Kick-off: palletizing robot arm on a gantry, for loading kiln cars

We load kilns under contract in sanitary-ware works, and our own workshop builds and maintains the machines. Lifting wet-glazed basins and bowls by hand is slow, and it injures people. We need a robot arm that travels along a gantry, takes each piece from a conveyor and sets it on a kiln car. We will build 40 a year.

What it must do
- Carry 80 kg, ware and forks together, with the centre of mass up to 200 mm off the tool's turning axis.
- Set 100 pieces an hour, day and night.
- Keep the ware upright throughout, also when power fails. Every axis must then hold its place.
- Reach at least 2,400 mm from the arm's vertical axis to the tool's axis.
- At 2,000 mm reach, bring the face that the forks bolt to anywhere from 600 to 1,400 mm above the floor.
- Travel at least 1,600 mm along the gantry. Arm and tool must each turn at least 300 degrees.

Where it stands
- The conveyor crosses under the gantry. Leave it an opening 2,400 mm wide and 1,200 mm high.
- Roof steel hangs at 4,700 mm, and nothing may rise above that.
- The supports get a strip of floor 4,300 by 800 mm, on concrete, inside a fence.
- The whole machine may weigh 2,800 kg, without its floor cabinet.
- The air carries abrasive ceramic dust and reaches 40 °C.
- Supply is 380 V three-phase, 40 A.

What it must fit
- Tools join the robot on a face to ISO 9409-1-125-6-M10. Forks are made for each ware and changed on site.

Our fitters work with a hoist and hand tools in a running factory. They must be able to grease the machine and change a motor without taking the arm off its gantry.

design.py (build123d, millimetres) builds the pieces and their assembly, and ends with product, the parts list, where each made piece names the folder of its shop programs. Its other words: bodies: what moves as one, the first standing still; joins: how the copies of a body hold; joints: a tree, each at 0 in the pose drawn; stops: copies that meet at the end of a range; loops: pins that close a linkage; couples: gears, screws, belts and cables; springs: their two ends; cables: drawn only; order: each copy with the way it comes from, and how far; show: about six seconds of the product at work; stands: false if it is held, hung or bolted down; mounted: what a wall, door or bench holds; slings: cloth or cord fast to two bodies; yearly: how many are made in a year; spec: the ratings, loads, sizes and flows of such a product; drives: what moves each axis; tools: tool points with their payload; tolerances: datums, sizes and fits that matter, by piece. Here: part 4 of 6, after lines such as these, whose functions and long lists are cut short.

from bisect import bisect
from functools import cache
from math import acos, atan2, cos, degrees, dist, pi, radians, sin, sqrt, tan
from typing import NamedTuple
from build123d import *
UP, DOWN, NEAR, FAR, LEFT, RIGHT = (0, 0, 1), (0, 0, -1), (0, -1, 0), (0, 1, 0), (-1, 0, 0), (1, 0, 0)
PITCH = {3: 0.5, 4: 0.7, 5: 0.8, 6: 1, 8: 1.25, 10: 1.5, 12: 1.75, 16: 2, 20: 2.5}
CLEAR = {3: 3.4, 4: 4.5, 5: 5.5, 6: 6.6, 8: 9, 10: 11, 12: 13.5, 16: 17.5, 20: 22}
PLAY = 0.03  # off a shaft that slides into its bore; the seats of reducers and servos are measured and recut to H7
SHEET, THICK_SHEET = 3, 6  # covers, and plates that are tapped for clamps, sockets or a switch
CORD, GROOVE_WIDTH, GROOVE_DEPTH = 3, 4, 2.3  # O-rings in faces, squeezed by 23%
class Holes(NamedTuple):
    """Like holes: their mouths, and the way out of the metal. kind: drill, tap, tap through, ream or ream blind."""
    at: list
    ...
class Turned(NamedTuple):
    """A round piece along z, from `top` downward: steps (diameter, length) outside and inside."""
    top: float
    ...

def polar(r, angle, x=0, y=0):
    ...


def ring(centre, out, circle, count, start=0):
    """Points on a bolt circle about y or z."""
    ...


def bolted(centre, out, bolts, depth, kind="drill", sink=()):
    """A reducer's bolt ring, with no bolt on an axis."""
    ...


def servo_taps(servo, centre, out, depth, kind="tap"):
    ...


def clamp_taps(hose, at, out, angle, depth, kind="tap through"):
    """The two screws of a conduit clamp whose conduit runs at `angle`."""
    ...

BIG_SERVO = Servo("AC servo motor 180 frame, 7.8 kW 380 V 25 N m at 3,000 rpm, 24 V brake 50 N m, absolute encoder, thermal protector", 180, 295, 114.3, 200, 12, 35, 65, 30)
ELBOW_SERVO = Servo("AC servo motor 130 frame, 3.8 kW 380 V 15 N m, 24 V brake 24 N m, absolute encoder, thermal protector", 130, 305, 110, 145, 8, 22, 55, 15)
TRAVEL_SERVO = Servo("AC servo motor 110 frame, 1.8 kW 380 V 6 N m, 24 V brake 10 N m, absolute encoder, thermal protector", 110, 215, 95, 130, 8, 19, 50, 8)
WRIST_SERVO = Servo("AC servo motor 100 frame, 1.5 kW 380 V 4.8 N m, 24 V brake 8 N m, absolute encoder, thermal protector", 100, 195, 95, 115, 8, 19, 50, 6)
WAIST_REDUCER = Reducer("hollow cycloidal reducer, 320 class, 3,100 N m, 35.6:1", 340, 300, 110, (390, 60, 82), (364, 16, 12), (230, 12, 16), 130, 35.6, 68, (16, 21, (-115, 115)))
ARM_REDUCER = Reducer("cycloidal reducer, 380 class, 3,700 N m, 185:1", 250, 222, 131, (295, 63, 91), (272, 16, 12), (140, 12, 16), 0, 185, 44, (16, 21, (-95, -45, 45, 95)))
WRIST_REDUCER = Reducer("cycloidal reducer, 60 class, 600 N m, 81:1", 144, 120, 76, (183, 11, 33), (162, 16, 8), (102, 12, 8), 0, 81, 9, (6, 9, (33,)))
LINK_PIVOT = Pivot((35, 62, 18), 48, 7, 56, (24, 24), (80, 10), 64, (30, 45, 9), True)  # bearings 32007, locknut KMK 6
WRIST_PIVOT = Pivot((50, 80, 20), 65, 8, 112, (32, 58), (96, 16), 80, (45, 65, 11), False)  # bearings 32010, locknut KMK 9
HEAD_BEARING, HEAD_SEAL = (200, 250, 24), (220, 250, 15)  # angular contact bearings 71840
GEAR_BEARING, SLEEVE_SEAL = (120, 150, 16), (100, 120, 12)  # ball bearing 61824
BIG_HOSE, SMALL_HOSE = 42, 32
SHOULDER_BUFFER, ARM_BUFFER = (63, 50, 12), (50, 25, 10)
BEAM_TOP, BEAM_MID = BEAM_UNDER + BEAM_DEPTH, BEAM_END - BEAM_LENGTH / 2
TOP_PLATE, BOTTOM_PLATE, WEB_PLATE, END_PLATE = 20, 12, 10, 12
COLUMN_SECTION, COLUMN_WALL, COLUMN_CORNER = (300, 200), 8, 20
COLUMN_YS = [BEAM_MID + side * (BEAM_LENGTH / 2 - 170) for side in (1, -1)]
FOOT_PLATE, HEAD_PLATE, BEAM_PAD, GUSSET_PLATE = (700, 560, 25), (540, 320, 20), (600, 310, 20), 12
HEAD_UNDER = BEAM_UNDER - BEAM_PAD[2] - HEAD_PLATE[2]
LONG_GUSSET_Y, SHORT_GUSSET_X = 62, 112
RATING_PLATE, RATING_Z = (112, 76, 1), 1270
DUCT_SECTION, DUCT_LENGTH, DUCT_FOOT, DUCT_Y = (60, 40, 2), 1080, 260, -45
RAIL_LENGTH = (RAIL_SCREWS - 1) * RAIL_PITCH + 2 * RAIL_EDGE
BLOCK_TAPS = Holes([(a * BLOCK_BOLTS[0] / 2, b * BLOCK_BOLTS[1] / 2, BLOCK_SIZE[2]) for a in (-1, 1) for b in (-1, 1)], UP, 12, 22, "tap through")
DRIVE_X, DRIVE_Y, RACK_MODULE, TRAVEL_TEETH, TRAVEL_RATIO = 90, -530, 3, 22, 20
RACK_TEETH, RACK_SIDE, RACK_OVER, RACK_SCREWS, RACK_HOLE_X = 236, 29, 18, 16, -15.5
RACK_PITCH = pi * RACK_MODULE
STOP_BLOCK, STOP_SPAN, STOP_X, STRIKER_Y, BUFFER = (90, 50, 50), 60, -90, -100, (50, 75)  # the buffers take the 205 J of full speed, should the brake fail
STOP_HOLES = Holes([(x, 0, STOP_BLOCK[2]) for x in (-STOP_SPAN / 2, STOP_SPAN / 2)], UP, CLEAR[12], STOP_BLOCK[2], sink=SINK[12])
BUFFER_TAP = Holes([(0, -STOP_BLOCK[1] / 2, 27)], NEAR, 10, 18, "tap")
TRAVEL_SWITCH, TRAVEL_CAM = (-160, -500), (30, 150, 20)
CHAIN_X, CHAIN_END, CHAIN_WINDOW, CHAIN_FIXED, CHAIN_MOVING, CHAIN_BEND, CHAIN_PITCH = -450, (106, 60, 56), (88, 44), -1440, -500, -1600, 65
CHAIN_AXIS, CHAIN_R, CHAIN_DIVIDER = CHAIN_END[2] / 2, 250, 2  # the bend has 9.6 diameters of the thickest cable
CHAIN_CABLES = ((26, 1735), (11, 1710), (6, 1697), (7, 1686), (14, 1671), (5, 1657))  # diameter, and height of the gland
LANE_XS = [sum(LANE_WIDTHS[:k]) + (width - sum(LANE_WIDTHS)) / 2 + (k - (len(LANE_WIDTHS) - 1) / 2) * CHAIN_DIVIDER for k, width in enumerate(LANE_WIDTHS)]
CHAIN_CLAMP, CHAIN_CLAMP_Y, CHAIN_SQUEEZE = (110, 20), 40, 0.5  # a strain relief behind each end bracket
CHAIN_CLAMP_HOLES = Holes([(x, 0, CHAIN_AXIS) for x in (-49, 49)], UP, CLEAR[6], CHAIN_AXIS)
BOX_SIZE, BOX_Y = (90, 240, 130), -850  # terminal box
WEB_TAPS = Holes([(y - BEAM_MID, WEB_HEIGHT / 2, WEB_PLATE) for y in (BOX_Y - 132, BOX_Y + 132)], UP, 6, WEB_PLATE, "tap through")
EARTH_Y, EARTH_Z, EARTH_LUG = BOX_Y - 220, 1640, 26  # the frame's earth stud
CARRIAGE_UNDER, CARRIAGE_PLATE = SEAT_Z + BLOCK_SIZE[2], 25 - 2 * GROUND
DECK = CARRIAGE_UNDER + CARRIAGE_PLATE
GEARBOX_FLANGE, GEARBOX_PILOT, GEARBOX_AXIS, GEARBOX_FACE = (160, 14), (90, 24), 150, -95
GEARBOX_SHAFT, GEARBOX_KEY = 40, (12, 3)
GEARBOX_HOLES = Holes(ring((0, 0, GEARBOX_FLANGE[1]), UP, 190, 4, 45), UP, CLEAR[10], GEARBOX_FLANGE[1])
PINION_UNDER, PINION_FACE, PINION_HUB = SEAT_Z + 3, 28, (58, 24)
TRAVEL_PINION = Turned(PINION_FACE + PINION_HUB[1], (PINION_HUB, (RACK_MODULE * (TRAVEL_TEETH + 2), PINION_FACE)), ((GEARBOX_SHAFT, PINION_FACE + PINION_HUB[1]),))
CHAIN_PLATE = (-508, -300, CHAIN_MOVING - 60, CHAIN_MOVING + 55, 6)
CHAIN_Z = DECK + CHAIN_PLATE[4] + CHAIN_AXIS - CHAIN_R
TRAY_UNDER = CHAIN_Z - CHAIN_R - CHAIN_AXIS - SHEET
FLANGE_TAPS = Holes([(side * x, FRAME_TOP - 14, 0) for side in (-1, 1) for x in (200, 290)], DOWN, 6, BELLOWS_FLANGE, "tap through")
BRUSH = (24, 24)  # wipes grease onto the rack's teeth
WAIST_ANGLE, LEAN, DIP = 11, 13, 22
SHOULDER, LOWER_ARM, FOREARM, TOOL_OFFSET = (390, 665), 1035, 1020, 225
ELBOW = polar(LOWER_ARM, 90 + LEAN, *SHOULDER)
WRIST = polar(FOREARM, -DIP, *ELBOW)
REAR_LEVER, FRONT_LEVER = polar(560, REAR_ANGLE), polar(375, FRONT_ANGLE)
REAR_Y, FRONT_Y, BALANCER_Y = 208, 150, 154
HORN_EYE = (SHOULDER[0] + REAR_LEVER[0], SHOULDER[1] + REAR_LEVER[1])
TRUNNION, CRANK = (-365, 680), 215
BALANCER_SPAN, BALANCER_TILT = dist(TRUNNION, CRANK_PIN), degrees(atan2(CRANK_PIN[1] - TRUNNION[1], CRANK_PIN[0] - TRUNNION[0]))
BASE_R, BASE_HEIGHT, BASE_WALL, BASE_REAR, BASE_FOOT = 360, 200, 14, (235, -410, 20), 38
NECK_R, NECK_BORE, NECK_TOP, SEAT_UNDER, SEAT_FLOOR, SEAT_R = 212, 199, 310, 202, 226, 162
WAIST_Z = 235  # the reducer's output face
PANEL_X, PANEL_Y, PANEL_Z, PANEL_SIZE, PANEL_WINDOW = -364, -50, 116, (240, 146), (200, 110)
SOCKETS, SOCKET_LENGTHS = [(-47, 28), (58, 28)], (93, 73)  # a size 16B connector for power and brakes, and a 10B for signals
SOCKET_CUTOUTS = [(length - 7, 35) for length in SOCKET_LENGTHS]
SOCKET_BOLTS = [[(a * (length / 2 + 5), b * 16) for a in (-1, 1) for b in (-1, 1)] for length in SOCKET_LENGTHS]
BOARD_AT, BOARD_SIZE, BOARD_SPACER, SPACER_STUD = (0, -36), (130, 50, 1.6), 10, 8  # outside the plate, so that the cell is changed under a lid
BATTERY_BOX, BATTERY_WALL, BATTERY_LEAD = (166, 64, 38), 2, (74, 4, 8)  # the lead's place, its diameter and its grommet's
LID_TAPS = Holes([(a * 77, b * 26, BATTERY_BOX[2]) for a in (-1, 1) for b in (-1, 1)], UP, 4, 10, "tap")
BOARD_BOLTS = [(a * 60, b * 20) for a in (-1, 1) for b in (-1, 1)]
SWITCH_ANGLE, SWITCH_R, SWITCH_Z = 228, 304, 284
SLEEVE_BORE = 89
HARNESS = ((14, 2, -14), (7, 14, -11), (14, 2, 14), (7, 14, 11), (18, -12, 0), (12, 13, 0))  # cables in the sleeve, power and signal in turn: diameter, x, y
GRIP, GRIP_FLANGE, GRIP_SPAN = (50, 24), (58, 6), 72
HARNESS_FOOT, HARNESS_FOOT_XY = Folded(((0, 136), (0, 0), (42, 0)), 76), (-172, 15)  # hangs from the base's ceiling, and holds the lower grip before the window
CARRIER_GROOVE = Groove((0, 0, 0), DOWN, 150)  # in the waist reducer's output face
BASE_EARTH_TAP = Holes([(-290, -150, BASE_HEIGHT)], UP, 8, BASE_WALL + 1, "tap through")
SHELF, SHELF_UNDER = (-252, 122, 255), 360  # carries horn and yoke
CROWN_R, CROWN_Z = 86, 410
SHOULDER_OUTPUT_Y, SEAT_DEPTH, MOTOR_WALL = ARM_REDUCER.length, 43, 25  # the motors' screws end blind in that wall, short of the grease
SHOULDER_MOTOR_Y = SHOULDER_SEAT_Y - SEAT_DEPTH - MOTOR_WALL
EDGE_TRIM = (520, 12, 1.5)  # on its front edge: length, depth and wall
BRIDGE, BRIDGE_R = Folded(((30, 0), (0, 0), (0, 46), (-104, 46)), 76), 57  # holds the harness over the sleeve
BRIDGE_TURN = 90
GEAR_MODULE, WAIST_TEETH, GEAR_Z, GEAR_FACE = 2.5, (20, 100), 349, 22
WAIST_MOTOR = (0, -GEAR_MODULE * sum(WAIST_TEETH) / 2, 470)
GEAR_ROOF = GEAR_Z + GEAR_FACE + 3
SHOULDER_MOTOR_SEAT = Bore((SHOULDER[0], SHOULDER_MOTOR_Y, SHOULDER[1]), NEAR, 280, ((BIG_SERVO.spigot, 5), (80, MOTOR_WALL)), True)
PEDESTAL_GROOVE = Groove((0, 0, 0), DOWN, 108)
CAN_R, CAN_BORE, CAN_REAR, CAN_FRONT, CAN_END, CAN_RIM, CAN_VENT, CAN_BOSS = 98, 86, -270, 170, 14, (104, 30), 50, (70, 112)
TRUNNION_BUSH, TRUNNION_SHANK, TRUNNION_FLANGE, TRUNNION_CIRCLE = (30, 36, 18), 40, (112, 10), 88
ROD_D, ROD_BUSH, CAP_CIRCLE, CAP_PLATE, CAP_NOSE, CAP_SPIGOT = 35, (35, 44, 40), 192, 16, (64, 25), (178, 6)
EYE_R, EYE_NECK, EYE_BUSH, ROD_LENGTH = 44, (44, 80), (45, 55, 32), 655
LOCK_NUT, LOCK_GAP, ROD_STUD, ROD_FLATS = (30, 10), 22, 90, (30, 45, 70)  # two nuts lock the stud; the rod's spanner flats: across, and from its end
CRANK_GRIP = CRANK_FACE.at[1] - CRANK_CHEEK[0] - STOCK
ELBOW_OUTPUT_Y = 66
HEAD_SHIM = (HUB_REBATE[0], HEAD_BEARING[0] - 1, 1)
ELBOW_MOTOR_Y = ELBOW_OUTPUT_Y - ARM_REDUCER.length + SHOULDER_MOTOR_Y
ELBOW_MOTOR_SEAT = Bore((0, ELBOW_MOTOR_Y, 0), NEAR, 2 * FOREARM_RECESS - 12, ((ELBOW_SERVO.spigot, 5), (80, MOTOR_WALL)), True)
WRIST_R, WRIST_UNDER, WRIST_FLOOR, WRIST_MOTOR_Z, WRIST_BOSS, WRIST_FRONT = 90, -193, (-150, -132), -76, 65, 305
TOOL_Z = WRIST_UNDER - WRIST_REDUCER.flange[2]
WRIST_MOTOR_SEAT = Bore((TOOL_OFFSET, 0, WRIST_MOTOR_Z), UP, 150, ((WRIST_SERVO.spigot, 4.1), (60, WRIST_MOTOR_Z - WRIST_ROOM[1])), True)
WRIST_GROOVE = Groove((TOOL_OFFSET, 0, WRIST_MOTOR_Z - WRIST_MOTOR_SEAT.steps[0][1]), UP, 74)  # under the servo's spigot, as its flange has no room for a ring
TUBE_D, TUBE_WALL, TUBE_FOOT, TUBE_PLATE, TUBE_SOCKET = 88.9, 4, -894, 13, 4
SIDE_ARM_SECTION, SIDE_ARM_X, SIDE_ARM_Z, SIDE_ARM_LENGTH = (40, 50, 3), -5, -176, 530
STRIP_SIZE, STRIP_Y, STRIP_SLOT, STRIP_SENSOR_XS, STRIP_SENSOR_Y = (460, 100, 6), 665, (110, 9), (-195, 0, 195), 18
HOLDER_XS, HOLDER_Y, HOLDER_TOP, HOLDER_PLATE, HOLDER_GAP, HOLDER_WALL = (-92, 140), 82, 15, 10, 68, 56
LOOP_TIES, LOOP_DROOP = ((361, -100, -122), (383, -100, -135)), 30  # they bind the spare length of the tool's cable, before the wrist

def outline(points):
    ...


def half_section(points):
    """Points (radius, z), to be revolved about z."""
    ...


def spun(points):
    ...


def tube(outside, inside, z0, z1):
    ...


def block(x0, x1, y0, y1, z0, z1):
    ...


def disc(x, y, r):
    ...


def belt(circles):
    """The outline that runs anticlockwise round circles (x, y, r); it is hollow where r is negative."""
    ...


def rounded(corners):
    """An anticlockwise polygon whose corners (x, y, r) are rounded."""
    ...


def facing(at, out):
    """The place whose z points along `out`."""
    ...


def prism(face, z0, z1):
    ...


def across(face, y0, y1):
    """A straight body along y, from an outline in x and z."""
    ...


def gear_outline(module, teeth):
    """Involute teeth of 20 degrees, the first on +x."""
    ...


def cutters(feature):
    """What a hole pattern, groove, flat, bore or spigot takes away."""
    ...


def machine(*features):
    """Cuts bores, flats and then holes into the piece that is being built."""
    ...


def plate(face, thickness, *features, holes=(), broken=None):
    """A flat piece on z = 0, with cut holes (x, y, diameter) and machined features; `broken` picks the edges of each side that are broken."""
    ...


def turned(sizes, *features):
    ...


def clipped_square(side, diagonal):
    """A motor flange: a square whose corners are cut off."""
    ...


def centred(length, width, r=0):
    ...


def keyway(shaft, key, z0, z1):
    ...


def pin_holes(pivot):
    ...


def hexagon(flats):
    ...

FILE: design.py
def chain_clamp():
    """One jaw of a strain relief, from its back; when two are screwed together, they squeeze each cable's sheath."""
    with BuildPart() as jaw:
        add(prism(centred(*CHAIN_CLAMP, 2), 0, CHAIN_AXIS))
        add([across(disc(x, CHAIN_AXIS, (d - CHAIN_SQUEEZE) / 2), -CHAIN_CLAMP[1], CHAIN_CLAMP[1]) for x, (d, _) in zip(LANE_XS, CHAIN_CABLES)], mode=Mode.SUBTRACT)
        machine(CHAIN_CLAMP_HOLES)
    return jaw.part


def battery_box():
    """The board's spacers hold it on the connector plate, through which its grommet reaches."""
    (length, width, height), (x, lead, grommet), wall = BATTERY_BOX, BATTERY_LEAD, BATTERY_WALL
    with BuildPart() as box:
        add(prism(centred(length, width, 6), 0, height))
        add(prism(centred(length - 2 * wall, width - 2 * wall, 4), wall, height), mode=Mode.SUBTRACT)
        add([prism(disc(a, b, 5), 0, height) for a, b, _ in LID_TAPS.at] + [prism(disc(x, 0, grommet / 2), -THICK_SHEET - 2, 2 * wall)])
        add([prism(disc(a, b, CLEAR[3] / 2), -1, height) for a, b in BOARD_BOLTS] + [prism(disc(x, 0, lead / 2), -height, height)], mode=Mode.SUBTRACT)
        machine(LID_TAPS)
    return box.part


def battery_lid():
    return plate(centred(*BATTERY_BOX[:2], 6), BATTERY_WALL, holes=[(x, y, CLEAR[4]) for x, y, _ in LID_TAPS.at])


def terminal_box():
    depth, length, height = BOX_SIZE
    lugs = prism(centred(length + 48, 30, 5), 0, 3).cut(*(Pos(y - BOX_Y + BEAM_MID, 0, 0) * tube(CLEAR[6], 0, -1, 4) for y, _, _ in WEB_TAPS.at))
    return prism(centred(length, height, 8), 0, depth).fuse(lugs)


def cable_grip():
    """A split frame whose grommets grip each cable, from the underside of its flange; it takes the pull and twist off the plugs."""
    (d, length), (width, thickness) = GRIP, GRIP_FLANGE
    with BuildPart() as grip:
        add(prism(belt([(-GRIP_SPAN / 2, 0, 9), (0, 0, width / 2), (GRIP_SPAN / 2, 0, 9), (0, 0, width / 2)]), 0, thickness))
        add(tube(d, 0, -length / 2, length / 2))
        add([Pos(x, y, 0) * tube(size, 0, -length, length) for size, x, y in HARNESS], mode=Mode.SUBTRACT)
        machine(Holes(ring((0, 0, thickness), UP, GRIP_SPAN, 2), UP, CLEAR[6], thickness))
    return grip.part


def sleeve_bush():
    """Lines a mouth of the cable sleeve, on which its lip lies."""
    r = SLEEVE_BORE / 2
    with BuildPart() as liner:
        with BuildSketch(Plane.XZ) as side:
            add(outline([(r - 5, -8), (r + 0.6, -8), (r + 0.6, 0), (r + 5, 0), (r + 5, 5), (r - 5, 5)]))
            fillet(side.vertices().group_by(Axis.X)[0], 4)
        revolve(axis=Axis.Z)
    return liner.part


def earth_stud():
    """With its lock washer, a cable lug toward +x, and the nut."""
    lug = prism(belt([(0, 0, 8), (EARTH_LUG - 8, 0, 3.5)]), 2, 3.5).fuse(facing((0, 0, 6), RIGHT) * tube(8, 0, EARTH_LUG - 12, EARTH_LUG))
    return tube(8, 0, -WEB_PLATE, 16).fuse(tube(15, 0, 0, 2), lug, prism(hexagon(13), 3.5, 10))


def bulkhead_socket(k):
    length = SOCKET_LENGTHS[k]
    body = prism(centred(length + 20, 43, 3), 0, 5).fuse(prism(centred(length, 43, 4), 5, 29), prism(centred(*(size - 1 for size in SOCKET_CUTOUTS[k]), 3), -14, 0))
    return body.cut(prism(centred(length - 9, 34, 3), 12, 30), *(Pos(x, y, 0) * tube(CLEAR[4], 0, -1, 6) for x, y in SOCKET_BOLTS[k]))


def connector_hood(k):
    length = SOCKET_LENGTHS[k]
    return prism(centred(length - 9.2, 33.8, 3), 12, 29).fuse(prism(centred(length, 43, 6), 29, 84), prism(hexagon(36), 84, 94), tube(34, 0, 94, 104))


def board_spacer():
    return prism(hexagon(5.5), 0, BOARD_SPACER).fuse(tube(3, 0, -SPACER_STUD, 0)).cut(tube(3, 0, BOARD_SPACER - 7, BOARD_SPACER))


def servo_sockets(servo):
    """Mouth of the power and of the encoder socket, which look toward the flange, and their threads."""
    x, y = servo.frame / 2 + 17, min(0.14 * servo.frame, 17)
    return ((x, y, round(0.74 * servo.length)), 23), ((x, -y, round(0.74 * servo.length) + 8), 17)


def servo_plug(thread):
    """Screws over its socket's nose, from z = 0 upward."""
    d = thread + 4
    return spun([(0, 0), (thread / 2, 0), (thread / 2, 8), (d / 2, 8), (d / 2, -12), (d / 2 - 2, -14), (d / 2 - 2, -40), (d / 2 - 1, -41), (d / 2 - 1, -50), (d / 2 - 4, -56), (0, -56)])


def shaft_key(servo, z0, z1):
    return block(0, servo.shaft / 2 + servo.key[1], -servo.key[0] / 2, servo.key[0] / 2, z0, z1)


@cache
def servo_parts(servo):
    """From the flange's face: the body toward +z, the shaft toward -z."""
    size, length, flange, shaft = servo.frame, servo.length, servo.flange, servo.shaft
    room, bore, at = round(0.82 * size), round(0.46 * size), lambda share: round(share * length)
    flats = min(size - 4, servo.circle - 2 * servo.screw - 1)
    with BuildPart() as case:
        add(prism(rounded([(x, y, 3) for x, y in clipped_square(size, servo.circle + 2.6 * servo.screw)]), 0, flange))
        add(tube(servo.spigot - PLAY, 0, -4, 0))
        add(prism(rounded([(x, y, 5) for x, y in clipped_square(size - 4, flats)]), flange, length - 4))
        if servo is BIG_SERVO:
            add([Rot(0, 0, 45 * k) * block(flats / 2 - 3, size, y - 3, y + 3, flange + 24, length) for k in range(8) for y in (-17, 17)], mode=Mode.SUBTRACT)
            add(Pos(20, -size / 2, 135) * facing((0, 0, 0), RIGHT) * prism(belt([(-32, 0, 14), (2, -28, 4), (2, 28, 4)]).cut(disc(-26, 0, 9)).faces()[0], 0, 8))
            add(block(-26, 12, -flats / 2 - 0.5, 3 - flats / 2, length - 72, length - 18))  # rating plate
            add([Pos(*spot) * tube(7, 3, -1, 2) for spot in ring((0, 0, length - 4), UP, flats + 3, 8, 22.5)])  # screws of the end cover
        if servo is ELBOW_SERVO:
            add(block(-24, 24, size / 2 - 4, size / 2 - 1.5, length - 88, length - 18))  # rating plate
        if servo is WRIST_SERVO:
            add([Rot(0, 0, 45 + 90 * k) * block(flats / 2 - 2, size, y - 2, y + 2, flange + 14, length) for k in range(4) for y in (-10, 0, 10)], mode=Mode.SUBTRACT)
        for (x, y, z), thread in servo_sockets(servo):
            add([block(size / 2 - 8, x + thread / 2 + 1, y - thread / 2 - 1, y + thread / 2 + 1, z + 9, z + thread + 12), Pos(x, y, 0) * tube(thread, 0, z, z + 9)])
        add([tube(room, 0, flange + 4, at(0.62)), tube(room, 0, at(0.66), at(0.8)), tube(room, 0, at(0.83), length), tube(shaft + 5.1, 0, -5, length)], mode=Mode.SUBTRACT)
        if servo is not WRIST_SERVO:
            add(tube(servo.spigot + 8, servo.spigot, -1, 1.5), mode=Mode.SUBTRACT)
        seam = centred(2 * size, 2 * size).cut(rounded([(x, y, 4) for x, y in clipped_square(size - 6, flats - 2)])).faces()[0]
        add([prism(seam, z, z + 1.5) for z in (at(0.64), length - 14)], mode=Mode.SUBTRACT)  # seams of brake housing and encoder cover
        machine(servo_taps(servo, (0, 0, flange), UP, flange, "drill")._replace(d=CLEAR[servo.screw]))
    rotor = spun([(0, -servo.reach), (shaft / 2 - 1, -servo.reach), (shaft / 2, 1 - servo.reach), (shaft / 2, -4), (shaft / 2 + 2.5, -4), (shaft / 2 + 2.5, flange + 4.1), (bore / 2 - 1, flange + 4.1),
                  (bore / 2 - 1, at(0.62) - 0.1), (shaft / 2 + 2.5, at(0.62) - 0.1), (shaft / 2 + 2.5, at(0.84)), (5, at(0.84)), (5, at(0.93)), (0, at(0.93))])
    rotor = rotor.fuse(shaft_key(servo, 7 - servo.reach, -16))
    return dict(case=case.part, rotor=rotor.cut(*cutters(servo.shaft_tap)),
                stator=tube(room, bore, flange + 14, at(0.59)), brake=tube(room - 6, shaft + 6, at(0.66), at(0.78)),
                encoder=tube(58, shaft + 6, at(0.83), at(0.85)).fuse(tube(58, 10.2, at(0.85), at(0.95))),
                cap=spun([(0, length - 4), (flats / 2 - 4, length - 4), (flats / 2 - 4, length - 2), (flats / 2 - 7, length), (0, length)]))


def reducer_taps(reducer):
    return bolted((0, 0, 0), DOWN, reducer.output_bolts, 1.6 * reducer.output_bolts[2], "tap")


def reducer_dowels(reducer):
    d, depth, places = reducer.dowels
    return Holes([(x, 0, 0) for x in places], DOWN, d, depth, "ream blind")


def reducer_outlet(reducer):
    """Through the middle of a solid carrier: grease that goes in on the motor's side passes the discs and leaves here."""
    return Holes([(0, 0, 0)], DOWN, 10, round(0.3 * reducer.length), "tap through")


def crank_gear(reducer):
    reach = crank_places(reducer)[0].position.X
    centre = reducer.hollow or round(0.28 * reducer.output)
    return 2 * min(reach - centre / 2 + 4 * (not reducer.hollow), reducer.output / 2 - reach - 1)


def crank_places(reducer):
    return [Rot(0, 0, 120 * k) * Pos((reducer.output + reducer.hollow) / 4 + 8 * (not reducer.hollow), 0, 0) for k in range(3)]


@cache
def reducer_parts(reducer):
    """Case with pin ring, main bearings and lip seal; carrier; cycloidal disc; crankshaft with its spur gear.
    Discs and crankshafts ride with the carrier; their orbit and spin are left out"""
    length, out, (flange, low, high) = reducer.length, reducer.output, reducer.flange
    lip, front, back, top = reducer.output_bolts[2] / 2, round(0.3 * length), round(0.66 * length), round(0.84 * length)
    centre, crank, reach = reducer.hollow or round(0.28 * out), round(0.09 * out), crank_places(reducer)[0].position.X
    cranks = lambda d: [place * tube(d, 0, front - 4, top + 1) for place in crank_places(reducer)]
    posts = lambda d, z0, z1: [Rot(0, 0, 60 + 120 * k) * Pos(reach, 0, 0) * tube(d, 0, z0, z1) for k in range(3)]
    with BuildPart() as case:
        revolve(half_section([(out / 2 + 0.05, lip), (reducer.body / 2, lip), (reducer.body / 2, low), (flange / 2, low), (flange / 2, high), (reducer.body / 2 - PLAY / 2, high),
                              (reducer.body / 2 - PLAY / 2, length - 1), (reducer.body / 2 - 1, length), (out / 2 + 0.05, length), (out / 2 + 0.05, back), (out / 2 - 4, back), (out / 2 - 4, front), (out / 2 + 0.05, front)]), Axis.Z)
        add(tube(reducer.body + 1, reducer.body - 4.8, high + 8, high + 12), mode=Mode.SUBTRACT)
        machine(bolted((0, 0, low), DOWN, reducer.case_bolts, high - low))
    with BuildPart() as carrier:
        add([tube(out - PLAY, reducer.hollow, 0, front - 0.05), tube(out, centre, back + 0.05, top), *posts(1.4 * crank, front - 1, back + 1)])
        add(cranks(crank), mode=Mode.SUBTRACT)
        machine(reducer_taps(reducer), reducer_dowels(reducer), CARRIER_GROOVE if reducer.hollow else reducer_outlet(reducer))
    lobes, r = 39, out / 2 - 8
    rim = Wire([Edge.make_three_point_arc(*(polar(r + (1.8 if k % 2 else -1.8) * (t == 0.5), (k + t) * 180 / lobes) for t in (0, 0.5, 1))) for k in range(2 * lobes)])
    wheel = prism(Face(rim), front + 0.5, (front + back) / 2 - 0.5).cut(tube(centre + 4, 0, 0, length), *cranks(crank), *posts(1.4 * crank + 6, 0, length))
    return dict(case=case.part, carrier=carrier.part, disc=wheel, crank=tube(crank, 0, front - 4, top + 1).fuse(tube(crank_gear(reducer), 0, top + 1, length - 2)))


def disc_places(reducer):
    return [Pos(0, 0, k * (round(0.66 * reducer.length) - round(0.3 * reducer.length)) / 2) for k in (0, 1)]


def gear_nose(reducer, servo, motor_z):
    """Where an input gear ends, from the reducer's output face; the head of its draw bolt bears there."""
    return min(motor_z - servo.reach - 10, round(0.84 * reducer.length) + 1)


def input_gear(reducer, servo, motor_z):
    """Keyed on the servo's shaft and bolted to its end, clear of the carrier; the teeth with which it drives the cranks' gears are not drawn"""
    d, nose = 2 * crank_places(reducer)[0].position.X - crank_gear(reducer) - 1, gear_nose(reducer, servo, motor_z)
    end, mouth = motor_z - servo.reach, motor_z - 8
    sizes = Turned(mouth, ((servo.shaft + 14, mouth - reducer.length), (d, reducer.length - nose)), ((servo.shaft, mouth - end), (CLEAR[servo.shaft_tap.d], end - nose)))
    return turned(sizes).cut(keyway(servo.shaft, servo.key, end, mouth + 1))


def centre_gear():
    """The waist reducer's hollow input gear, from the reducer's output face."""
    z, bore = GEAR_Z - WAIST_Z, SLEEVE_SEAL[0] + 6
    body = prism(gear_outline(GEAR_MODULE, WAIST_TEETH[1]), z, z + GEAR_FACE)
    return body.fuse(tube(WAIST_REDUCER.hollow - 2, 0, 76, z), tube(GEAR_BEARING[0] + 8, 0, z, GEAR_ROOF - WAIST_Z), tube(GEAR_BEARING[0], 0, z, GEAR_ROOF + GEAR_BEARING[2] - WAIST_Z - 1)).cut(tube(bore, 0, 0, 200))


GEARBOX_TAPS = Holes([(GEARBOX_FACE, *polar(TRAVEL_SERVO.circle / 2, 45 + 90 * k, 0, GEARBOX_AXIS)) for k in range(4)], LEFT, 8, 16, "tap")
GEARBOX_PLUGS = (Holes([(39, y, GEARBOX_AXIS + 10) for y in (-36, 36)], (cos(radians(33)), 0, sin(radians(33))), 12, 3),  # sunk: two in the slanted face, and one over the coupling's screw
                 Holes([(GEARBOX_FACE + 18, -TRAVEL_SERVO.frame / 2 - 2, GEARBOX_AXIS - 14)], NEAR, 9, 3))


@cache
def gearbox_parts():
    """From the middle of its foot: case, output shaft and input coupling; its gears are not drawn"""
    half, z, face = TRAVEL_SERVO.frame / 2, GEARBOX_AXIS, GEARBOX_FACE
    inlet = facing((face, 0, z), LEFT)
    with BuildPart() as case:
        add(prism(centred(GEARBOX_FLANGE[0], GEARBOX_FLANGE[0], 10), 0, GEARBOX_FLANGE[1]))
        add([turned(Turned(1, ((GEARBOX_PILOT[0] - PLAY, GEARBOX_PILOT[1] + 1),))), tube(104, 0, 0, z - half + 2)])
        add(across(rounded([(face + 30, z - half, 3), (half, z - half, 6), (half, z - 15, 10), (10, z + half, 10), (face + 30, z + half, 3)]), -half, half))
        add(inlet * prism(rounded([(x, y, 3) for x, y in clipped_square(2 * half + 4, TRAVEL_SERVO.circle + 22)]), -32, 0))
        add([inlet * tube(TRAVEL_SERVO.spigot, 0, -5, 1), inlet * tube(40.2, 0, face + 16.9, 0), tube(GEARBOX_SHAFT + 8.1, 0, -GEARBOX_PILOT[1] - 1, 20), tube(60.1, 0, 20, 50), tube(32.1, 0, 50, z + 22)], mode=Mode.SUBTRACT)
        machine(GEARBOX_HOLES, GEARBOX_TAPS, *GEARBOX_PLUGS)
    end = PINION_UNDER - DECK
    shaft = spun([(0, end), (GEARBOX_SHAFT / 2, end), (GEARBOX_SHAFT / 2, end + TRAVEL_PINION.top), (GEARBOX_SHAFT / 2 + 4, end + TRAVEL_PINION.top), (GEARBOX_SHAFT / 2 + 4, 20.05), (30, 20.05), (30, 49.95), (16, 49.95), (16, z + 21), (0, z + 21)])
    key = block(0, GEARBOX_SHAFT / 2 + GEARBOX_KEY[1], -GEARBOX_KEY[0] / 2, GEARBOX_KEY[0] / 2, end + 3, end + TRAVEL_PINION.top - 3)
    coupling = tube(40, 0, face + 17, -8).cut(tube(TRAVEL_SERVO.shaft, 0, -TRAVEL_SERVO.reach, 0), keyway(TRAVEL_SERVO.shaft, TRAVEL_SERVO.key, -TRAVEL_SERVO.reach, 0))
    return dict(case=case.part, output=shaft.fuse(key), coupling=coupling)


def rod_boot():
    """Rubber gaiter that is stretched over the cap's nose and wipes the rod."""
    nose, length = CAP_NOSE
    folds = [(24 + 4 * (k % 2), length + 8 + 7 * k) for k in range(12)]
    end = folds[-1][1] + 5
    cuff = 0.945 * nose / 2
    return spun([(cuff, length - 12), (cuff + 5, length - 12), (cuff + 5, length + 4), *folds, (ROD_D / 2, end), (ROD_D / 2, end - 3), (21, end - 5), (21, length + 0.1), (cuff, length + 0.1)])


# ---------------------------------------------------------------- the parts list

YELLOW, GREY, BLACK, BRIGHT = "#f2a50c paint", "#d5d9db paint", "#17181a paint", "zinc steel"
MILD, IRON, ALLOY, C45 = "mild steel S235", "ductile iron", "aluminium A356", "steel C45"
SERVOS = {"Main servo": BIG_SERVO, "Elbow servo": ELBOW_SERVO, "Wrist servo": WRIST_SERVO, "Travel servo": TRAVEL_SERVO}
REDUCERS = {"Waist reducer": WAIST_REDUCER, "Arm reducer": ARM_REDUCER, "Wrist reducer": WRIST_REDUCER}
PIVOTS = {"Link": LINK_PIVOT, "Wrist": WRIST_PIVOT}
INPUT_GEARS = {"Shoulder input gear": (ARM_REDUCER, BIG_SERVO, SHOULDER_OUTPUT_Y - SHOULDER_MOTOR_Y), "Elbow input gear": (ARM_REDUCER, ELBOW_SERVO, ELBOW_OUTPUT_Y - ELBOW_MOTOR_Y),
               "Wrist input gear": (WRIST_REDUCER, WRIST_SERVO, WRIST_MOTOR_Z - TOOL_Z)}
BEARINGS = {"Link bearing": ("tapered roller bearing 32007, 35 x 62 x 18", 220), "Wrist bearing": ("tapered roller bearing 32010, 50 x 80 x 20", 370),
            "Head bearing": ("angular contact ball bearing 71840, 200 x 250 x 24", 2400), "Gear bearing": ("ball bearing 61824, 120 x 150 x 16", 520)}
SEALS = {"Link seal": (LINK_PIVOT.journal, LINK_PIVOT.bearing[1], LINK_PIVOT.seal), "Wrist seal": (WRIST_PIVOT.journal, WRIST_PIVOT.bearing[1], WRIST_PIVOT.seal),
         "Head seal": HEAD_SEAL, "Sleeve seal": SLEEVE_SEAL}
O_RINGS = {**{f"{name} O-ring": (round(servo.spigot) + 4, 2) for name, servo in SERVOS.items()}, **{f"{name} O-ring": (reducer.body - 5, CORD) for name, reducer in REDUCERS.items()},
           "Wrist servo O-ring": (WRIST_GROOVE.bore, CORD), "Pedestal O-ring": (PEDESTAL_GROOVE.bore, CORD), "Carrier O-ring": (CARRIER_GROOVE.bore, CORD)}
WAIST_SWITCH_SIZE, TRAVEL_SWITCH_SIZE, WARE_SENSOR_SIZE = (12, 50, 21), (12, 80, DECK - BEAM_TOP - TRAVEL_CAM[2] - 3), (18, 40, 12)
PIECES, PLACES, BODIES, JOINS = {}, {}, {"frame": []}, []


def thread(d, start, end, male=False, pitch=0):
    return {"male": male, "d": d, "pitch": pitch or PITCH[d], "from": list(start), "to": list(end)}


def threads(*patterns):
    return [thread(holes.d, at, Vector(at) - Vector(holes.out) * holes.depth, pitch=holes.pitch) for holes in patterns for at in holes.at]


def made(material, finish, *names, **more):
    for name in names:
        PIECES[name] = {"folder": name.lower().replace(" ", "_"), "material": material, "finish": finish, **more}


def bought(name, what, grams, finish="steel", material="steel", **more):
    PIECES[name] = {"bought": what, "grams": round(grams), "finish": finish, "material": material, **more}


made(MILD, GREY, "Column", "Foot plate", "Head plate", "Long gusset", "Short gusset", "Cable duct", "Beam bottom", "Beam pad", "Beam web", "Beam box web", "Beam rib", "Beam top", "Beam end",
     "Rail seat", "Rack seat", "Tray arm", "Tray", "Skirt", "Tube flange", "Tool tube", "Collar", "Side arm", "Cross strip", "Holder top", "Holder wall", "Holder foot", "Holder cheek", "Holder rib")
made(MILD, BLACK, "Carriage", "Hood", "End frame", "Carriage frame", "Chain plate", "Stop block", "Travel cam", "Hose guide", "Elbow plate")
made(MILD, YELLOW, "Half ring", "Switch cam", "Connector plate", "Switch bracket", "Shoulder cover", "Elbow cover", "Can cap", "Rod eye")
made(MILD, BRIGHT, "Hose tab", "Standoff")
made(IRON, YELLOW, "Base", "Turntable", "Pedestal", "Horn", "Yoke", "Can", "Lower arm", "Elbow bracket", "Rear link")
made(ALLOY, YELLOW, "Forearm", "Front link", "Wrist housing")
made("case-hardening steel 16MnCr5", "steel", "Travel pinion", "Waist pinion")
made(C45, "steel", "Cable sleeve", "Link sleeve", "Wrist sleeve", "Elbow spacer", "Piston", "Balancer rod", "Tool flange")
made(C45, YELLOW, "Trunnion")
made("spring steel", "blackened steel", "Outer spring", "Inner spring")
made("FR4", "green plastic", "Battery board")
for name, pivot in PIVOTS.items():
    d, outside, height = pivot.nut
    made("alloy steel 42CrMo4", YELLOW, f"{name} pin", threads=[thread(d, (0, 0, 2 - pivot.far), (0, 0, -2 - pivot.far - height), True, 1.5)])
    bought(f"{name} locknut", f"locknut KMK {d // 5}, M{d} x 1.5, with locking insert", outside * height / 6, threads=[thread(d, (0, 0, height), (0, 0, 0), pitch=1.5)])
made("alloy steel 42CrMo4", "steel", "Crank pin", threads=[thread(LINK_PIVOT.nut[0], (0, 0, 2 - CRANK_GRIP), (0, 0, -2 - CRANK_GRIP - LINK_PIVOT.nut[2]), True, 1.5)])
made(MILD, "steel", "Rod guide")
made(MILD, BRIGHT, "Harness foot", "Harness bridge")
for name, servo in SERVOS.items():
    paint = "#6f747a paint" if servo is TRAVEL_SERVO else BLACK
    sockets = [thread(d, (x, y, z), (x, y, z + 9), True, 1) for (x, y, z), d in servo_sockets(servo)]
    bought(f"{name} case", servo.name, 250 * servo.kg, paint, "aluminium", threads=sockets)
    bought(f"{name} stator", servo.name, 410 * servo.kg, "copper")
    bought(f"{name} rotor", servo.name, 220 * servo.kg, threads=threads(servo.shaft_tap))
    bought(f"{name} brake", servo.name, 100 * servo.kg)
    bought(f"{name} encoder", servo.name, 10 * servo.kg, "black plastic", "plastic")
    bought(f"{name} cap", servo.name, 10 * servo.kg, "#1479c9 paint" if servo in (BIG_SERVO, ELBOW_SERVO) else paint, "aluminium")
for name, reducer in REDUCERS.items():
    bought(f"{name} case", reducer.name, 350 * reducer.kg)
    bought(f"{name} carrier", reducer.name, 360 * reducer.kg, threads=threads(reducer_taps(reducer), *([] if reducer.hollow else [reducer_outlet(reducer)])))
    bought(f"{name} disc", reducer.name, 90 * reducer.kg)
    bought(f"{name} crank", reducer.name, 15 * reducer.kg)
for name, reducer, grams in (("Centre gear", WAIST_REDUCER, 8400), ("Shoulder input gear", ARM_REDUCER, 700), ("Elbow input gear", ARM_REDUCER, 650), ("Wrist input gear", WRIST_REDUCER, 400)):
    bought(name, reducer.name, grams)
for name, (what, grams) in BEARINGS.items():
    bought(f"{name} outer", what, 0.4 * grams)
    bought(f"{name} inner", what, 0.6 * grams)
for name, size in SEALS.items():
    bought(name, "radial shaft seal {} x {} x {}, NBR".format(*size), size[1] * size[2] / 25, "black rubber", "rubber NBR")
GEARBOX = f"right-angle planetary gearbox on a {GEARBOX_FLANGE[0]} flange, {TRAVEL_RATIO}:1, with a reinforced output: {GEARBOX_SHAFT} shaft in tapered roller bearings, 12 kN radial"
CONNECTORS = {"Connector": "heavy-duty connector size 16B, keyed, 500 V, 12 x 40 A and 16 x 10 A and earth, with locking levers",
              "Signal": "heavy-duty connector size 10B, keyed, 250 V, 42 x 10 A and earth, with locking levers"}
WAY_COVER, DRAG_CHAIN = "pleated way cover, coated fabric, 2,500 extended and 140 closed, with support frames and end flanges", f"drag chain 106 x 56, bend radius {CHAIN_R}, 1,925 long, with five dividers and its end brackets"
bought("Gearbox case", GEARBOX, 9000, "#6f747a paint", threads=threads(GEARBOX_TAPS))
bought("Gearbox output", GEARBOX, 2800)
bought("Gearbox coupling", GEARBOX, 500)
bought("Rail", "profile rail size 45", 10.4 * RAIL_LENGTH)
bought("Guide block", "ball guide block size 45, flanged, with wipers", 2800, threads=threads(BLOCK_TAPS))
bought("Rack", f"rack module {RACK_MODULE}, {RACK_SIDE} x {RACK_SIDE}, hardened and ground", 5.7 * RACK_TEETH * RACK_PITCH)
bought("Travel buffer", "cellular polyurethane buffer {} x {}, M10 stud".format(*BUFFER), 110, "black rubber", "rubber", threads=[thread(10, (0, 0, 0), (0, 0, -15), True)])
for name, size, hardness, grams in (("Shoulder buffer", SHOULDER_BUFFER, "60 Shore D", 260), ("Arm buffer", ARM_BUFFER, "90 Shore A", 90)):
    bought(name, f"polyurethane buffer {size[0]} x {size[1]}, {hardness}, M{size[2]} stud", grams, "#f2a50c rubber", "rubber", threads=[thread(size[2], (0, 0, 0), (0, 0, -1.5 * size[2]), True)])
bought("Floor anchor", "chemical anchor M20 with nut and washer", 210, BRIGHT)
bought("Long bellows", WAY_COVER, 4500, "black fabric", "fabric")
bought("Short bellows", WAY_COVER, 4500, "black fabric", "fabric")
bought("Bellows flange", WAY_COVER, 800, BLACK, "aluminium", threads=threads(FLANGE_TAPS))
bought("Drag chain", DRAG_CHAIN, 3900, "black plastic", "PA6")
bought("Chain end", DRAG_CHAIN, 140, "black plastic", "PA6")
bought("Chain clamp", "jaw of a strain relief clamp for six cables", 60, "black plastic", "PA6")
bought("Edge trim", f"clip-on edge trim for a plate of {THICK_SHEET}, {EDGE_TRIM[0]} long", 40, "black plastic", "PVC")
ENCLOSURE = "die-cast enclosure {} x {} x 40, IP65, with gasketed lid and cable grommet".format(*BATTERY_BOX)
bought("Battery box", ENCLOSURE, 170, "#8d9196 paint", "aluminium", threads=threads(LID_TAPS))
bought("Battery lid", ENCLOSURE, 60, "#8d9196 paint", "aluminium")
bought("Rating plate", "rating plate {} x {} x {}, anodised".format(*RATING_PLATE), 23, "#8d9196 paint", "aluminium")
bought("Grease manifold", "grease nipple block for three lines of 4 mm", 320, BRIGHT)
bought("Rack brush", f"lubricating brush {BRUSH[0]}, M8 stud", 50, "grey felt", "felt", threads=[thread(8, (0, 0, 0), (0, 0, -10), True)])
for name, what in (("Tube fitting", "straight fitting M10 x 1 for a tube of 8"), ("Grease outlet", "bulkhead fitting M10 x 1 for a tube of 8, with screw cap")):
    bought(name, what, 18, "nickel", "brass", threads=[thread(10, (0, 0, 0), (0, 0, -8), True, 1)])
bought("Terminal box", "terminal box 240 x 130 x 90, IP65, with terminals and glands", 1500, GREY, "aluminium")
bought("Earth stud", "earth stud M8 with lock washer, cable lug and nut", 25, "brass", "brass", threads=[thread(8, (0, 0, 0), (0, 0, -WEB_PLATE), True)])
bought("Cable grip", "split cable entry frame with grommets and cord grips for six cables", 60, "black plastic", "PA6")
bought("Sleeve bush", f"push-in edge bush for a hole of {SLEEVE_BORE}", 35, "black rubber", "rubber NBR")

bought("Duct grommet", "end plug for hollow section {} x {}, with a cable grommet".format(*DUCT_SECTION), 25, "black rubber", "rubber EPDM")
bought("Cable tie", "cable tie 370 x 4.8", 2, "white plastic", "PA6")
bought("Conduit tie", "cable tie 200 x 4.8", 1, "white plastic", "PA6")
bought("Loop tie", "cable tie 100 x 3.6", 1, "white plastic", "PA6")
for name, what in CONNECTORS.items():
    bought(f"{name} socket", what, 200, "#8d9196 paint", "aluminium")
    bought(f"{name} hood", what, 260, "#8d9196 paint", "aluminium")
bought("Power plug", "motor plug M23, keyed, 630 V 30 A", 110, "nickel", "brass", threads=[thread(23, (0, 0, 8), (0, 0, 0), pitch=1)])
bought("Encoder plug", "signal plug M17, keyed, 12 poles", 55, "nickel", "brass", threads=[thread(17, (0, 0, 8), (0, 0, 0), pitch=1)])
bought("Board spacer", "hexagon spacer M3 x 10, male and female", 2, "brass", "brass", threads=[thread(3, (0, 0, 0), (0, 0, -SPACER_STUD), True), thread(3, (0, 0, BOARD_SPACER), (0, 0, BOARD_SPACER - 7))])
for name, what, (d, length, _) in (("Waist switch", "inductive switch M12 x 50, range 4 mm", WAIST_SWITCH_SIZE), ("Travel switch", "inductive switch M12 x 80, range 4 mm", TRAVEL_SWITCH_SIZE),
                                   ("Ware sensor", "photoelectric sensor M18 x 40", WARE_SENSOR_SIZE)):
    bought(name, f"{what}, 24 V 0.1 A, with lock nut", d * length / 15, "nickel", "brass", threads=[thread(d, (0, 0, 0), (0, 0, length), True, 1)])
bought("Fork sensor", "photoelectric sensor, 24 V 0.1 A", 45, "#e3c414 plastic", "plastic")
bought("Grease nipple", "grease nipple DIN 71412 A, M6", 4, BRIGHT, threads=[thread(6, (0, 0, 0), (0, 0, -6), True)])
bought("Big clamp", f"conduit clamp {BIG_HOSE}", 30, "#4a4d52 plastic", "PA6")
bought("Small clamp", f"conduit clamp {SMALL_HOSE}", 20, "#6f747a plastic", "PA6")
for name, size, grams in (("Trunnion bush", TRUNNION_BUSH, 50), ("Rod bush", ROD_BUSH, 190), ("Eye bush", EYE_BUSH, 200)):
    bought(name, "self-lubricating bush {} x {} x {}, bronze with graphite plugs".format(*size), grams, "bronze", "bronze")
bought("Rod boot", f"rod gaiter {CAP_NOSE[0]} / {ROD_D}", 120, "black rubber", "rubber NBR")
bought("Vent plug", f"push-in vent plug {CAN_VENT}, with felt filter", 25, "black rubber", "rubber NBR")
bought("Head shim", "laminated shim {} x {} x 1.5 with twelve holes, peels by 0.05".format(*HEAD_SHIM[:2]), 65)
for name, size, grams in (("Arm dowel", "16 x 40", 51), ("Horn diamond pin", "10 x 24", 12), ("Flange dowel", "10 x 24", 12), ("Wrist dowel", "6 x 16", 3)):
    bought(name, f"diamond locating pin {size}, hardened, shank m6, head e7", grams)
PIECES.update({name: {"bought": what} for name, what in (
    ("Base dowel", "ISO2338 16x60"), ("Horn dowel", "ISO2338 10x24"), ("Block dowel", "ISO2338 10x24"),
    ("Set screw", "ISO4026 M8x8"), ("Drain plug", "ISO4026 M6x6"), ("Grease plug", "ISO4026 M10x10"), ("Jack plug", "ISO4026 M12x12"), ("Rod stud", f"ROD M20x{ROD_STUD}"),
    ("Rod nut", "ISO4035 M20"), ("Level nut", "ISO4035 M20"), ("Nut M6", "ISO7040 M6"))})


# ---------------------------------------------------------------- placing copies, step by step

def shifted(place, point):
    return [round(v, 4) for v in (place * Pos(*point)).position]


def aimed(place, way):
    return [round(v, 6) for v in (place * Pos(*way)).position - place.position]


def copies(piece, body, places):
    """Places copies of a piece on a body, and gives their names."""
    there = PLACES.setdefault(piece, [])
    names = [f"{piece}-{len(there) + k + 1}" for k in range(len(places))]
    there += places
    BODIES.setdefault(body, []).extend(names)
    return names


def put(piece, body, places, travel, way=UP, join=None, to=()):
    """Steps that bring copies in from `way`, in the piece's own axes; each copy is joined to the copies `to`."""
    places, steps = places if isinstance(places, list) else [places], {}
    for name, place in zip(copies(piece, body, places), places):
        steps.setdefault(tuple(aimed(place, way)), []).append(name)
        JOINS.extend([name, other, join] for other in to)
    return [{"put": names, "from": list(direction), "travel": travel} for direction, names in steps.items()]


def weld(piece, body, places, to, travel, way=UP):
    return put(piece, body, places, travel, way, "weld", to)


def unit(parts, place, travel, way=UP):
    """One step for the parts (piece, body, places) of a bought unit."""
    return [{"put": [name for part in parts for name in copies(*part)], "from": aimed(place, way), "travel": travel}]


def group(name, steps, way, travel):
    return [{"group": name, "steps": steps}, {"put": [f"@{name}"], "from": list(way), "travel": travel}]


def last(piece):
    return f"{piece}-{len(PLACES[piece])}"


def mouths(place, holes, lift=0):
    return [place * facing(at, holes.out) * Pos(0, 0, lift - (holes.sink[1] if holes.sink else 0)) for at in holes.at]


def screws(body, place, holes, length, lift=0, reach=0):
    """Socket cap screws in a pattern of holes, torqued with thread locker; their heads bear `lift` above its mouths."""
    d = holes.d if "tap" in holes.kind else max(size for size in CLEAR if CLEAR[size] <= holes.d)
    PIECES[f"Screw M{d}x{length}"] = {"bought": f"ISO4762 M{d}x{length}"}
    return put(f"Screw M{d}x{length}", body, mouths(place, holes, lift), length + d + reach)


def from_the_sides(steps, place):
    """Screws that are brought in along y, under what hangs over their holes."""
    (step,), moves = steps, {}
    for name in step["put"]:
        piece, copy = name.rsplit("-", 1)
        moves.setdefault(1 if (place.inverse() * PLACES[piece][int(copy) - 1]).position.Y > -1 else -1, []).append(name)
    return [{"put": names, "path": [[step["travel"] * v for v in step["from"]], aimed(place, (0, 400 * side, 0))]} for side, names in moves.items()]


def nuts(body, place, holes):
    """Lock nuts under the far ends of through holes."""
    return put("Nut M6", body, [at * Rot(180, 0, 0) for at in mouths(place, holes, -holes.depth)], 12)


def grease_ports(body, place, holes):
    """On the motor's side of a reducer: a nipple, and a plug on thread sealant that lets the air out at the first filling."""
    vent, inlet = mouths(place, holes)
    return put("Grease nipple", body, inlet, 20) + put("Drain plug", body, vent, 20)


def fit_nipples(body, place, *ways):
    return put("Grease nipple", body, [at for tap, _ in ways for at in mouths(place, tap)], 20)


def fit_stop(body, place, buffer=None):
    steps = put("Stop block", body, place, 60) + screws(body, place, STOP_HOLES, 55)
    return steps + put(buffer, body, mouths(place, BUFFER_TAP), 30) if buffer else steps


def fit_grip(body, place, holes, turn):
    """A cable grip in the window of a bracket."""
    window, bolts = holes
    return put("Cable grip", body, mouths(place, window)[0] * Rot(0, 0, turn), 30) + screws(body, place, bolts, 16, GRIP_FLANGE[1]) + nuts(body, place, bolts)


def fit_o_ring(name, body, place):
    PIECES[f"{name} O-ring"] = {"bought": "ORING {}x{}".format(*O_RINGS[f"{name} O-ring"])}
    return [{"put": copies(f"{name} O-ring", body, [place]), "in_place": "opened"}]


def fit_bearing(name, outer, inner, place, travel, seat):
    steps = unit([(f"{name} outer", outer, [place]), (f"{name} inner", inner, [place])], place, travel)
    JOINS.append([last(f"{name} outer"), seat, "press"])
    return steps


def servo_unit(name, body, rotor, place, travel=120):
    return unit([(f"{name} {part}", rotor if part == "rotor" else body, [place]) for part in servo_parts(SERVOS[name])], place, travel)


def servo_screws(name, body, place, length):
    servo = SERVOS[name]
    plugs = [step for plug, (at, _) in zip(("Power plug", "Encoder plug"), servo_sockets(servo)) for step in put(plug, body, place * Pos(*at), 12, DOWN)]
    return screws(body, place, servo_taps(servo, (0, 0, 0), UP, 0), length, servo.flange) + plugs


def fit_servo(name, body, rotor, place, length, gear, bolt):
    """The reducer's input gear is bolted to the shaft on the bench; servo and gear then go in as one, and take four screws and both plugs."""
    reducer, servo, motor_z = INPUT_GEARS[gear]
    steps, gear_at = servo_unit(name, body, rotor, place), place * Pos(0, 0, -motor_z)
    if servo is not WRIST_SERVO:
        steps += fit_o_ring(name, body, place * Pos(0, 0, 0.5))
    steps += put(gear, rotor, gear_at, 70, DOWN) + screws(rotor, place, servo.shaft_tap, bolt, motor_z - servo.reach - gear_nose(reducer, servo, motor_z))
    return group(f"{rotor} servo", steps, aimed(place, UP), 120) + servo_screws(name, body, place, length)


def fit_reducer(name, body, place, output, output_place, length, dowels, gear=None):
    """The case is screwed into `body`, the carrier turns with `output`. A hollow one brings its gear (piece, body, places); a solid one takes its outlet's plug. dowels: piece, length and holes."""
    reducer = REDUCERS[name]
    parts = [(f"{name} case", body, [place]), (f"{name} carrier", output, [output_place]), (f"{name} disc", output, [output_place * p for p in disc_places(reducer)]),
             (f"{name} crank", output, [output_place * p for p in crank_places(reducer)])]
    steps = unit(parts + [gear] if gear else parts, place, 200) + fit_o_ring(name, body, place * Pos(0, 0, reducer.flange[2] + 10))
    if not reducer.hollow:
        steps += put("Grease plug", output, mouths(output_place, reducer_outlet(reducer)), 20)
    piece, size, holes = dowels
    steps += put(piece, output, [output_place * Pos(x, 0, -size / 2) for x, _, _ in holes.at], size, DOWN, "press", [last(f"{name} carrier")])
    return group(f"{body} reducer to {output}", steps, aimed(place, DOWN), 200) + screws(body, place, bolted((0, 0, reducer.flange[1]), DOWN, reducer.case_bolts, 0), length)


def fit_seal(name, body, mouth, seat):
    """Flush with a bore's mouth, lip outward: it keeps dust out, and lifts to let old grease pass."""
    return put(name, body, mouth * Rot(180, 0, 0), 30, DOWN, "press", [seat])


def fit_eye(name, eye, fork, place, seat):
    """Bearings and seals from both sides of an eye."""
    pivot, steps = PIVOTS[name], []
    for side in (place, place * Rot(180, 0, 0)):
        steps += fit_bearing(f"{name} bearing", eye, fork, side * Pos(0, 0, pivot.seat - pivot.bearing[2]), 40, seat)
        steps += fit_seal(f"{name} seal", eye, side * Pos(0, 0, pivot.eye / 2), seat)
    return steps


def fit_pin(name, fork, place):
    """The pin from one side; sleeve and locknut from the other preload the bearings."""
    pivot = PIVOTS[name]
    return (put(f"{name} pin", fork, place, pivot.near + pivot.far + 30) + screws(fork, place, pin_holes(pivot)[0], 16 if pivot.sunk else 25)
            + put(f"{name} sleeve", fork, place, pivot.far, DOWN) + put(f"{name} locknut", fork, place * Pos(0, 0, -pivot.far - 1 - pivot.nut[2]), 20, DOWN))


def fit_clamp(hose, body, place, length):
    return put("Big clamp" if hose == BIG_HOSE else "Small clamp", body, place, 60) + screws(body, place, clamp_taps(hose, (0, 0, 0), UP, 0, 0), length, 6)


def clamp_place(place, at, out, angle):
    return place * facing(at, out) * Rot(0, 0, -angle * out[1])


def on_plane(x, y, z, x_way, y_way):
    return Location(Plane((x, y, z), x_way, Vector(x_way).cross(Vector(y_way))))


# ---------------------------------------------------------------- where the links stand

HALF_TURNS = [Rot(0, 0, 0), Rot(0, 0, 180)]
BEAM_AT, CARRIAGE_AT, BASE_AT, GEARBOX_AT = Pos(0, BEAM_MID, 0), Pos(0, 0, CARRIAGE_UNDER), Pos(0, 0, DECK), Pos(DRIVE_X, DRIVE_Y, DECK)
ARM_AT = BASE_AT * Rot(0, 0, WAIST_ANGLE)
SHOULDER_AT, ELBOW_AT, WRIST_AT = (ARM_AT * Pos(x, 0, z) for x, z in (SHOULDER, ELBOW, WRIST))
LOWER_ARM_AT, FOREARM_AT = SHOULDER_AT * Rot(0, -LEAN, 0), ELBOW_AT * Rot(0, DIP, 0)
REAR_LINK_AT = ARM_AT * Pos(HORN_EYE[0], REAR_Y, HORN_EYE[1]) * Rot(0, -LEAN, 0)
FRONT_LINK_AT = ELBOW_AT * Pos(FRONT_LEVER[0], FRONT_Y, FRONT_LEVER[1]) * Rot(0, DIP, 0)
CAN_AT = ARM_AT * Pos(TRUNNION[0], BALANCER_Y, TRUNNION[1]) * Rot(0, 90 - BALANCER_TILT, 0)
TOOL_CASE_AT = WRIST_AT * Pos(TOOL_OFFSET, 0, TOOL_Z)
TOOL_AT = TOOL_CASE_AT * Rot(0, 0, -WAIST_ANGLE)
SOCKETS_DOWN = Rot(0, 0, -90)
TRAVEL_SERVO_AT = GEARBOX_AT * facing((GEARBOX_FACE, 0, GEARBOX_AXIS), LEFT) * Rot(0, 0, -90)
WAIST_SERVO_AT = ARM_AT * Pos(*WAIST_MOTOR)
SHOULDER_SERVO_AT = ARM_AT * facing(SHOULDER_MOTOR_SEAT.at, NEAR) * SOCKETS_DOWN
ELBOW_SERVO_AT = FOREARM_AT * facing(ELBOW_MOTOR_SEAT.at, NEAR) * SOCKETS_DOWN
WRIST_SERVO_AT = WRIST_AT * Pos(*WRIST_MOTOR_SEAT.at) * Rot(0, 0, -90)
DUCT_AT = Pos(-(COLUMN_SECTION[0] + DUCT_SECTION[1]) / 2, COLUMN_YS[0] + DUCT_Y, DUCT_FOOT)
CHAIN_FIXED_AT, CHAIN_MOVING_AT = Pos(CHAIN_X, CHAIN_FIXED, TRAY_UNDER + SHEET), Pos(CHAIN_X, CHAIN_MOVING, DECK + CHAIN_PLATE[4])
CHAIN_AT = Pos(CHAIN_X, CHAIN_BEND, CHAIN_Z)
PANEL_AT = BASE_AT * facing((PANEL_X, PANEL_Y, PANEL_Z), LEFT)
FOOT_AT, BRIDGE_AT = BASE_AT * Pos(*HARNESS_FOOT_XY, SEAT_UNDER) * Rot(180, 0, 0), ARM_AT * Rot(0, 0, BRIDGE_TURN) * Pos(BRIDGE_R, 0, CROWN_Z)
GUIDE_AT = ARM_AT * Pos(0, 0, SHELF_UNDER - THICK_SHEET)
BASE_EARTH_AT = BASE_AT * Pos(*BASE_EARTH_TAP.at[0]) * Rot(0, 0, -90)
SWITCH_AT = BASE_AT * Rot(0, 0, SWITCH_ANGLE) * Pos(SWITCH_R, 0, BASE_HEIGHT)
LOOP_TIES_AT = [WRIST_AT * Pos(*at) * Rot(0, LOOP_DROOP - 90, 0) for at in LOOP_TIES]
STRIP_AT = TOOL_AT * Pos(SIDE_ARM_X, STRIP_Y, SIDE_ARM_Z)
HOLDER_AT = TOOL_AT * Pos(0, 0, TUBE_FOOT - HOLDER_TOP)
HORN_PIN, REAR_PIN = (REAR_LINK_AT * facing((0, 0, z), NEAR) for z in (0, LOWER_ARM))
FRONT_PIN, NOSE_PIN = (at * facing((FRONT_LEVER[0], FRONT_Y, FRONT_LEVER[1]), NEAR) for at in (ELBOW_AT, WRIST_AT))
ROD_PIN, WRIST_PIN = LOWER_ARM_AT * facing((-CRANK, BALANCER_Y, 0), FAR), WRIST_AT * facing((0, 0, 0), NEAR)
FORWARD, TOWARD, AWAY = (aimed(ARM_AT, way) for way in (RIGHT, NEAR, FAR))
WORLD = Location()


# ---------------------------------------------------------------- the order of assembly

def column_steps(y):
    at, (wide, deep) = Pos(0, y, 0), (side / 2 for side in COLUMN_SECTION)
    steps = put("Foot plate", "frame", at, 50)
    steps += weld("Column", "frame", at * Pos(0, 0, FOOT_PLATE[2]), [last("Foot plate")], 50)
    steps += weld("Head plate", "frame", at * Pos(0, 0, HEAD_UNDER), [last("Column")], 50)
    for end, z, way in (("Foot plate", FOOT_PLATE[2], UP), ("Head plate", HEAD_UNDER, DOWN)):
        middle = Pos(0, 0, -GUSSET_PLATE / 2)
        long = [at * turn * on_plane(wide, side * LONG_GUSSET_Y, z, RIGHT, way) * middle for turn in HALF_TURNS for side in (-1, 1)]
        short = [at * turn * on_plane(side * SHORT_GUSSET_X, deep, z, FAR, way) * middle for turn in HALF_TURNS for side in (-1, 1)]
        steps += weld("Long gusset", "frame", long, [last("Column"), last(end)], 220, RIGHT) + weld("Short gusset", "frame", short, [last("Column"), last(end)], 220, RIGHT)
    return steps
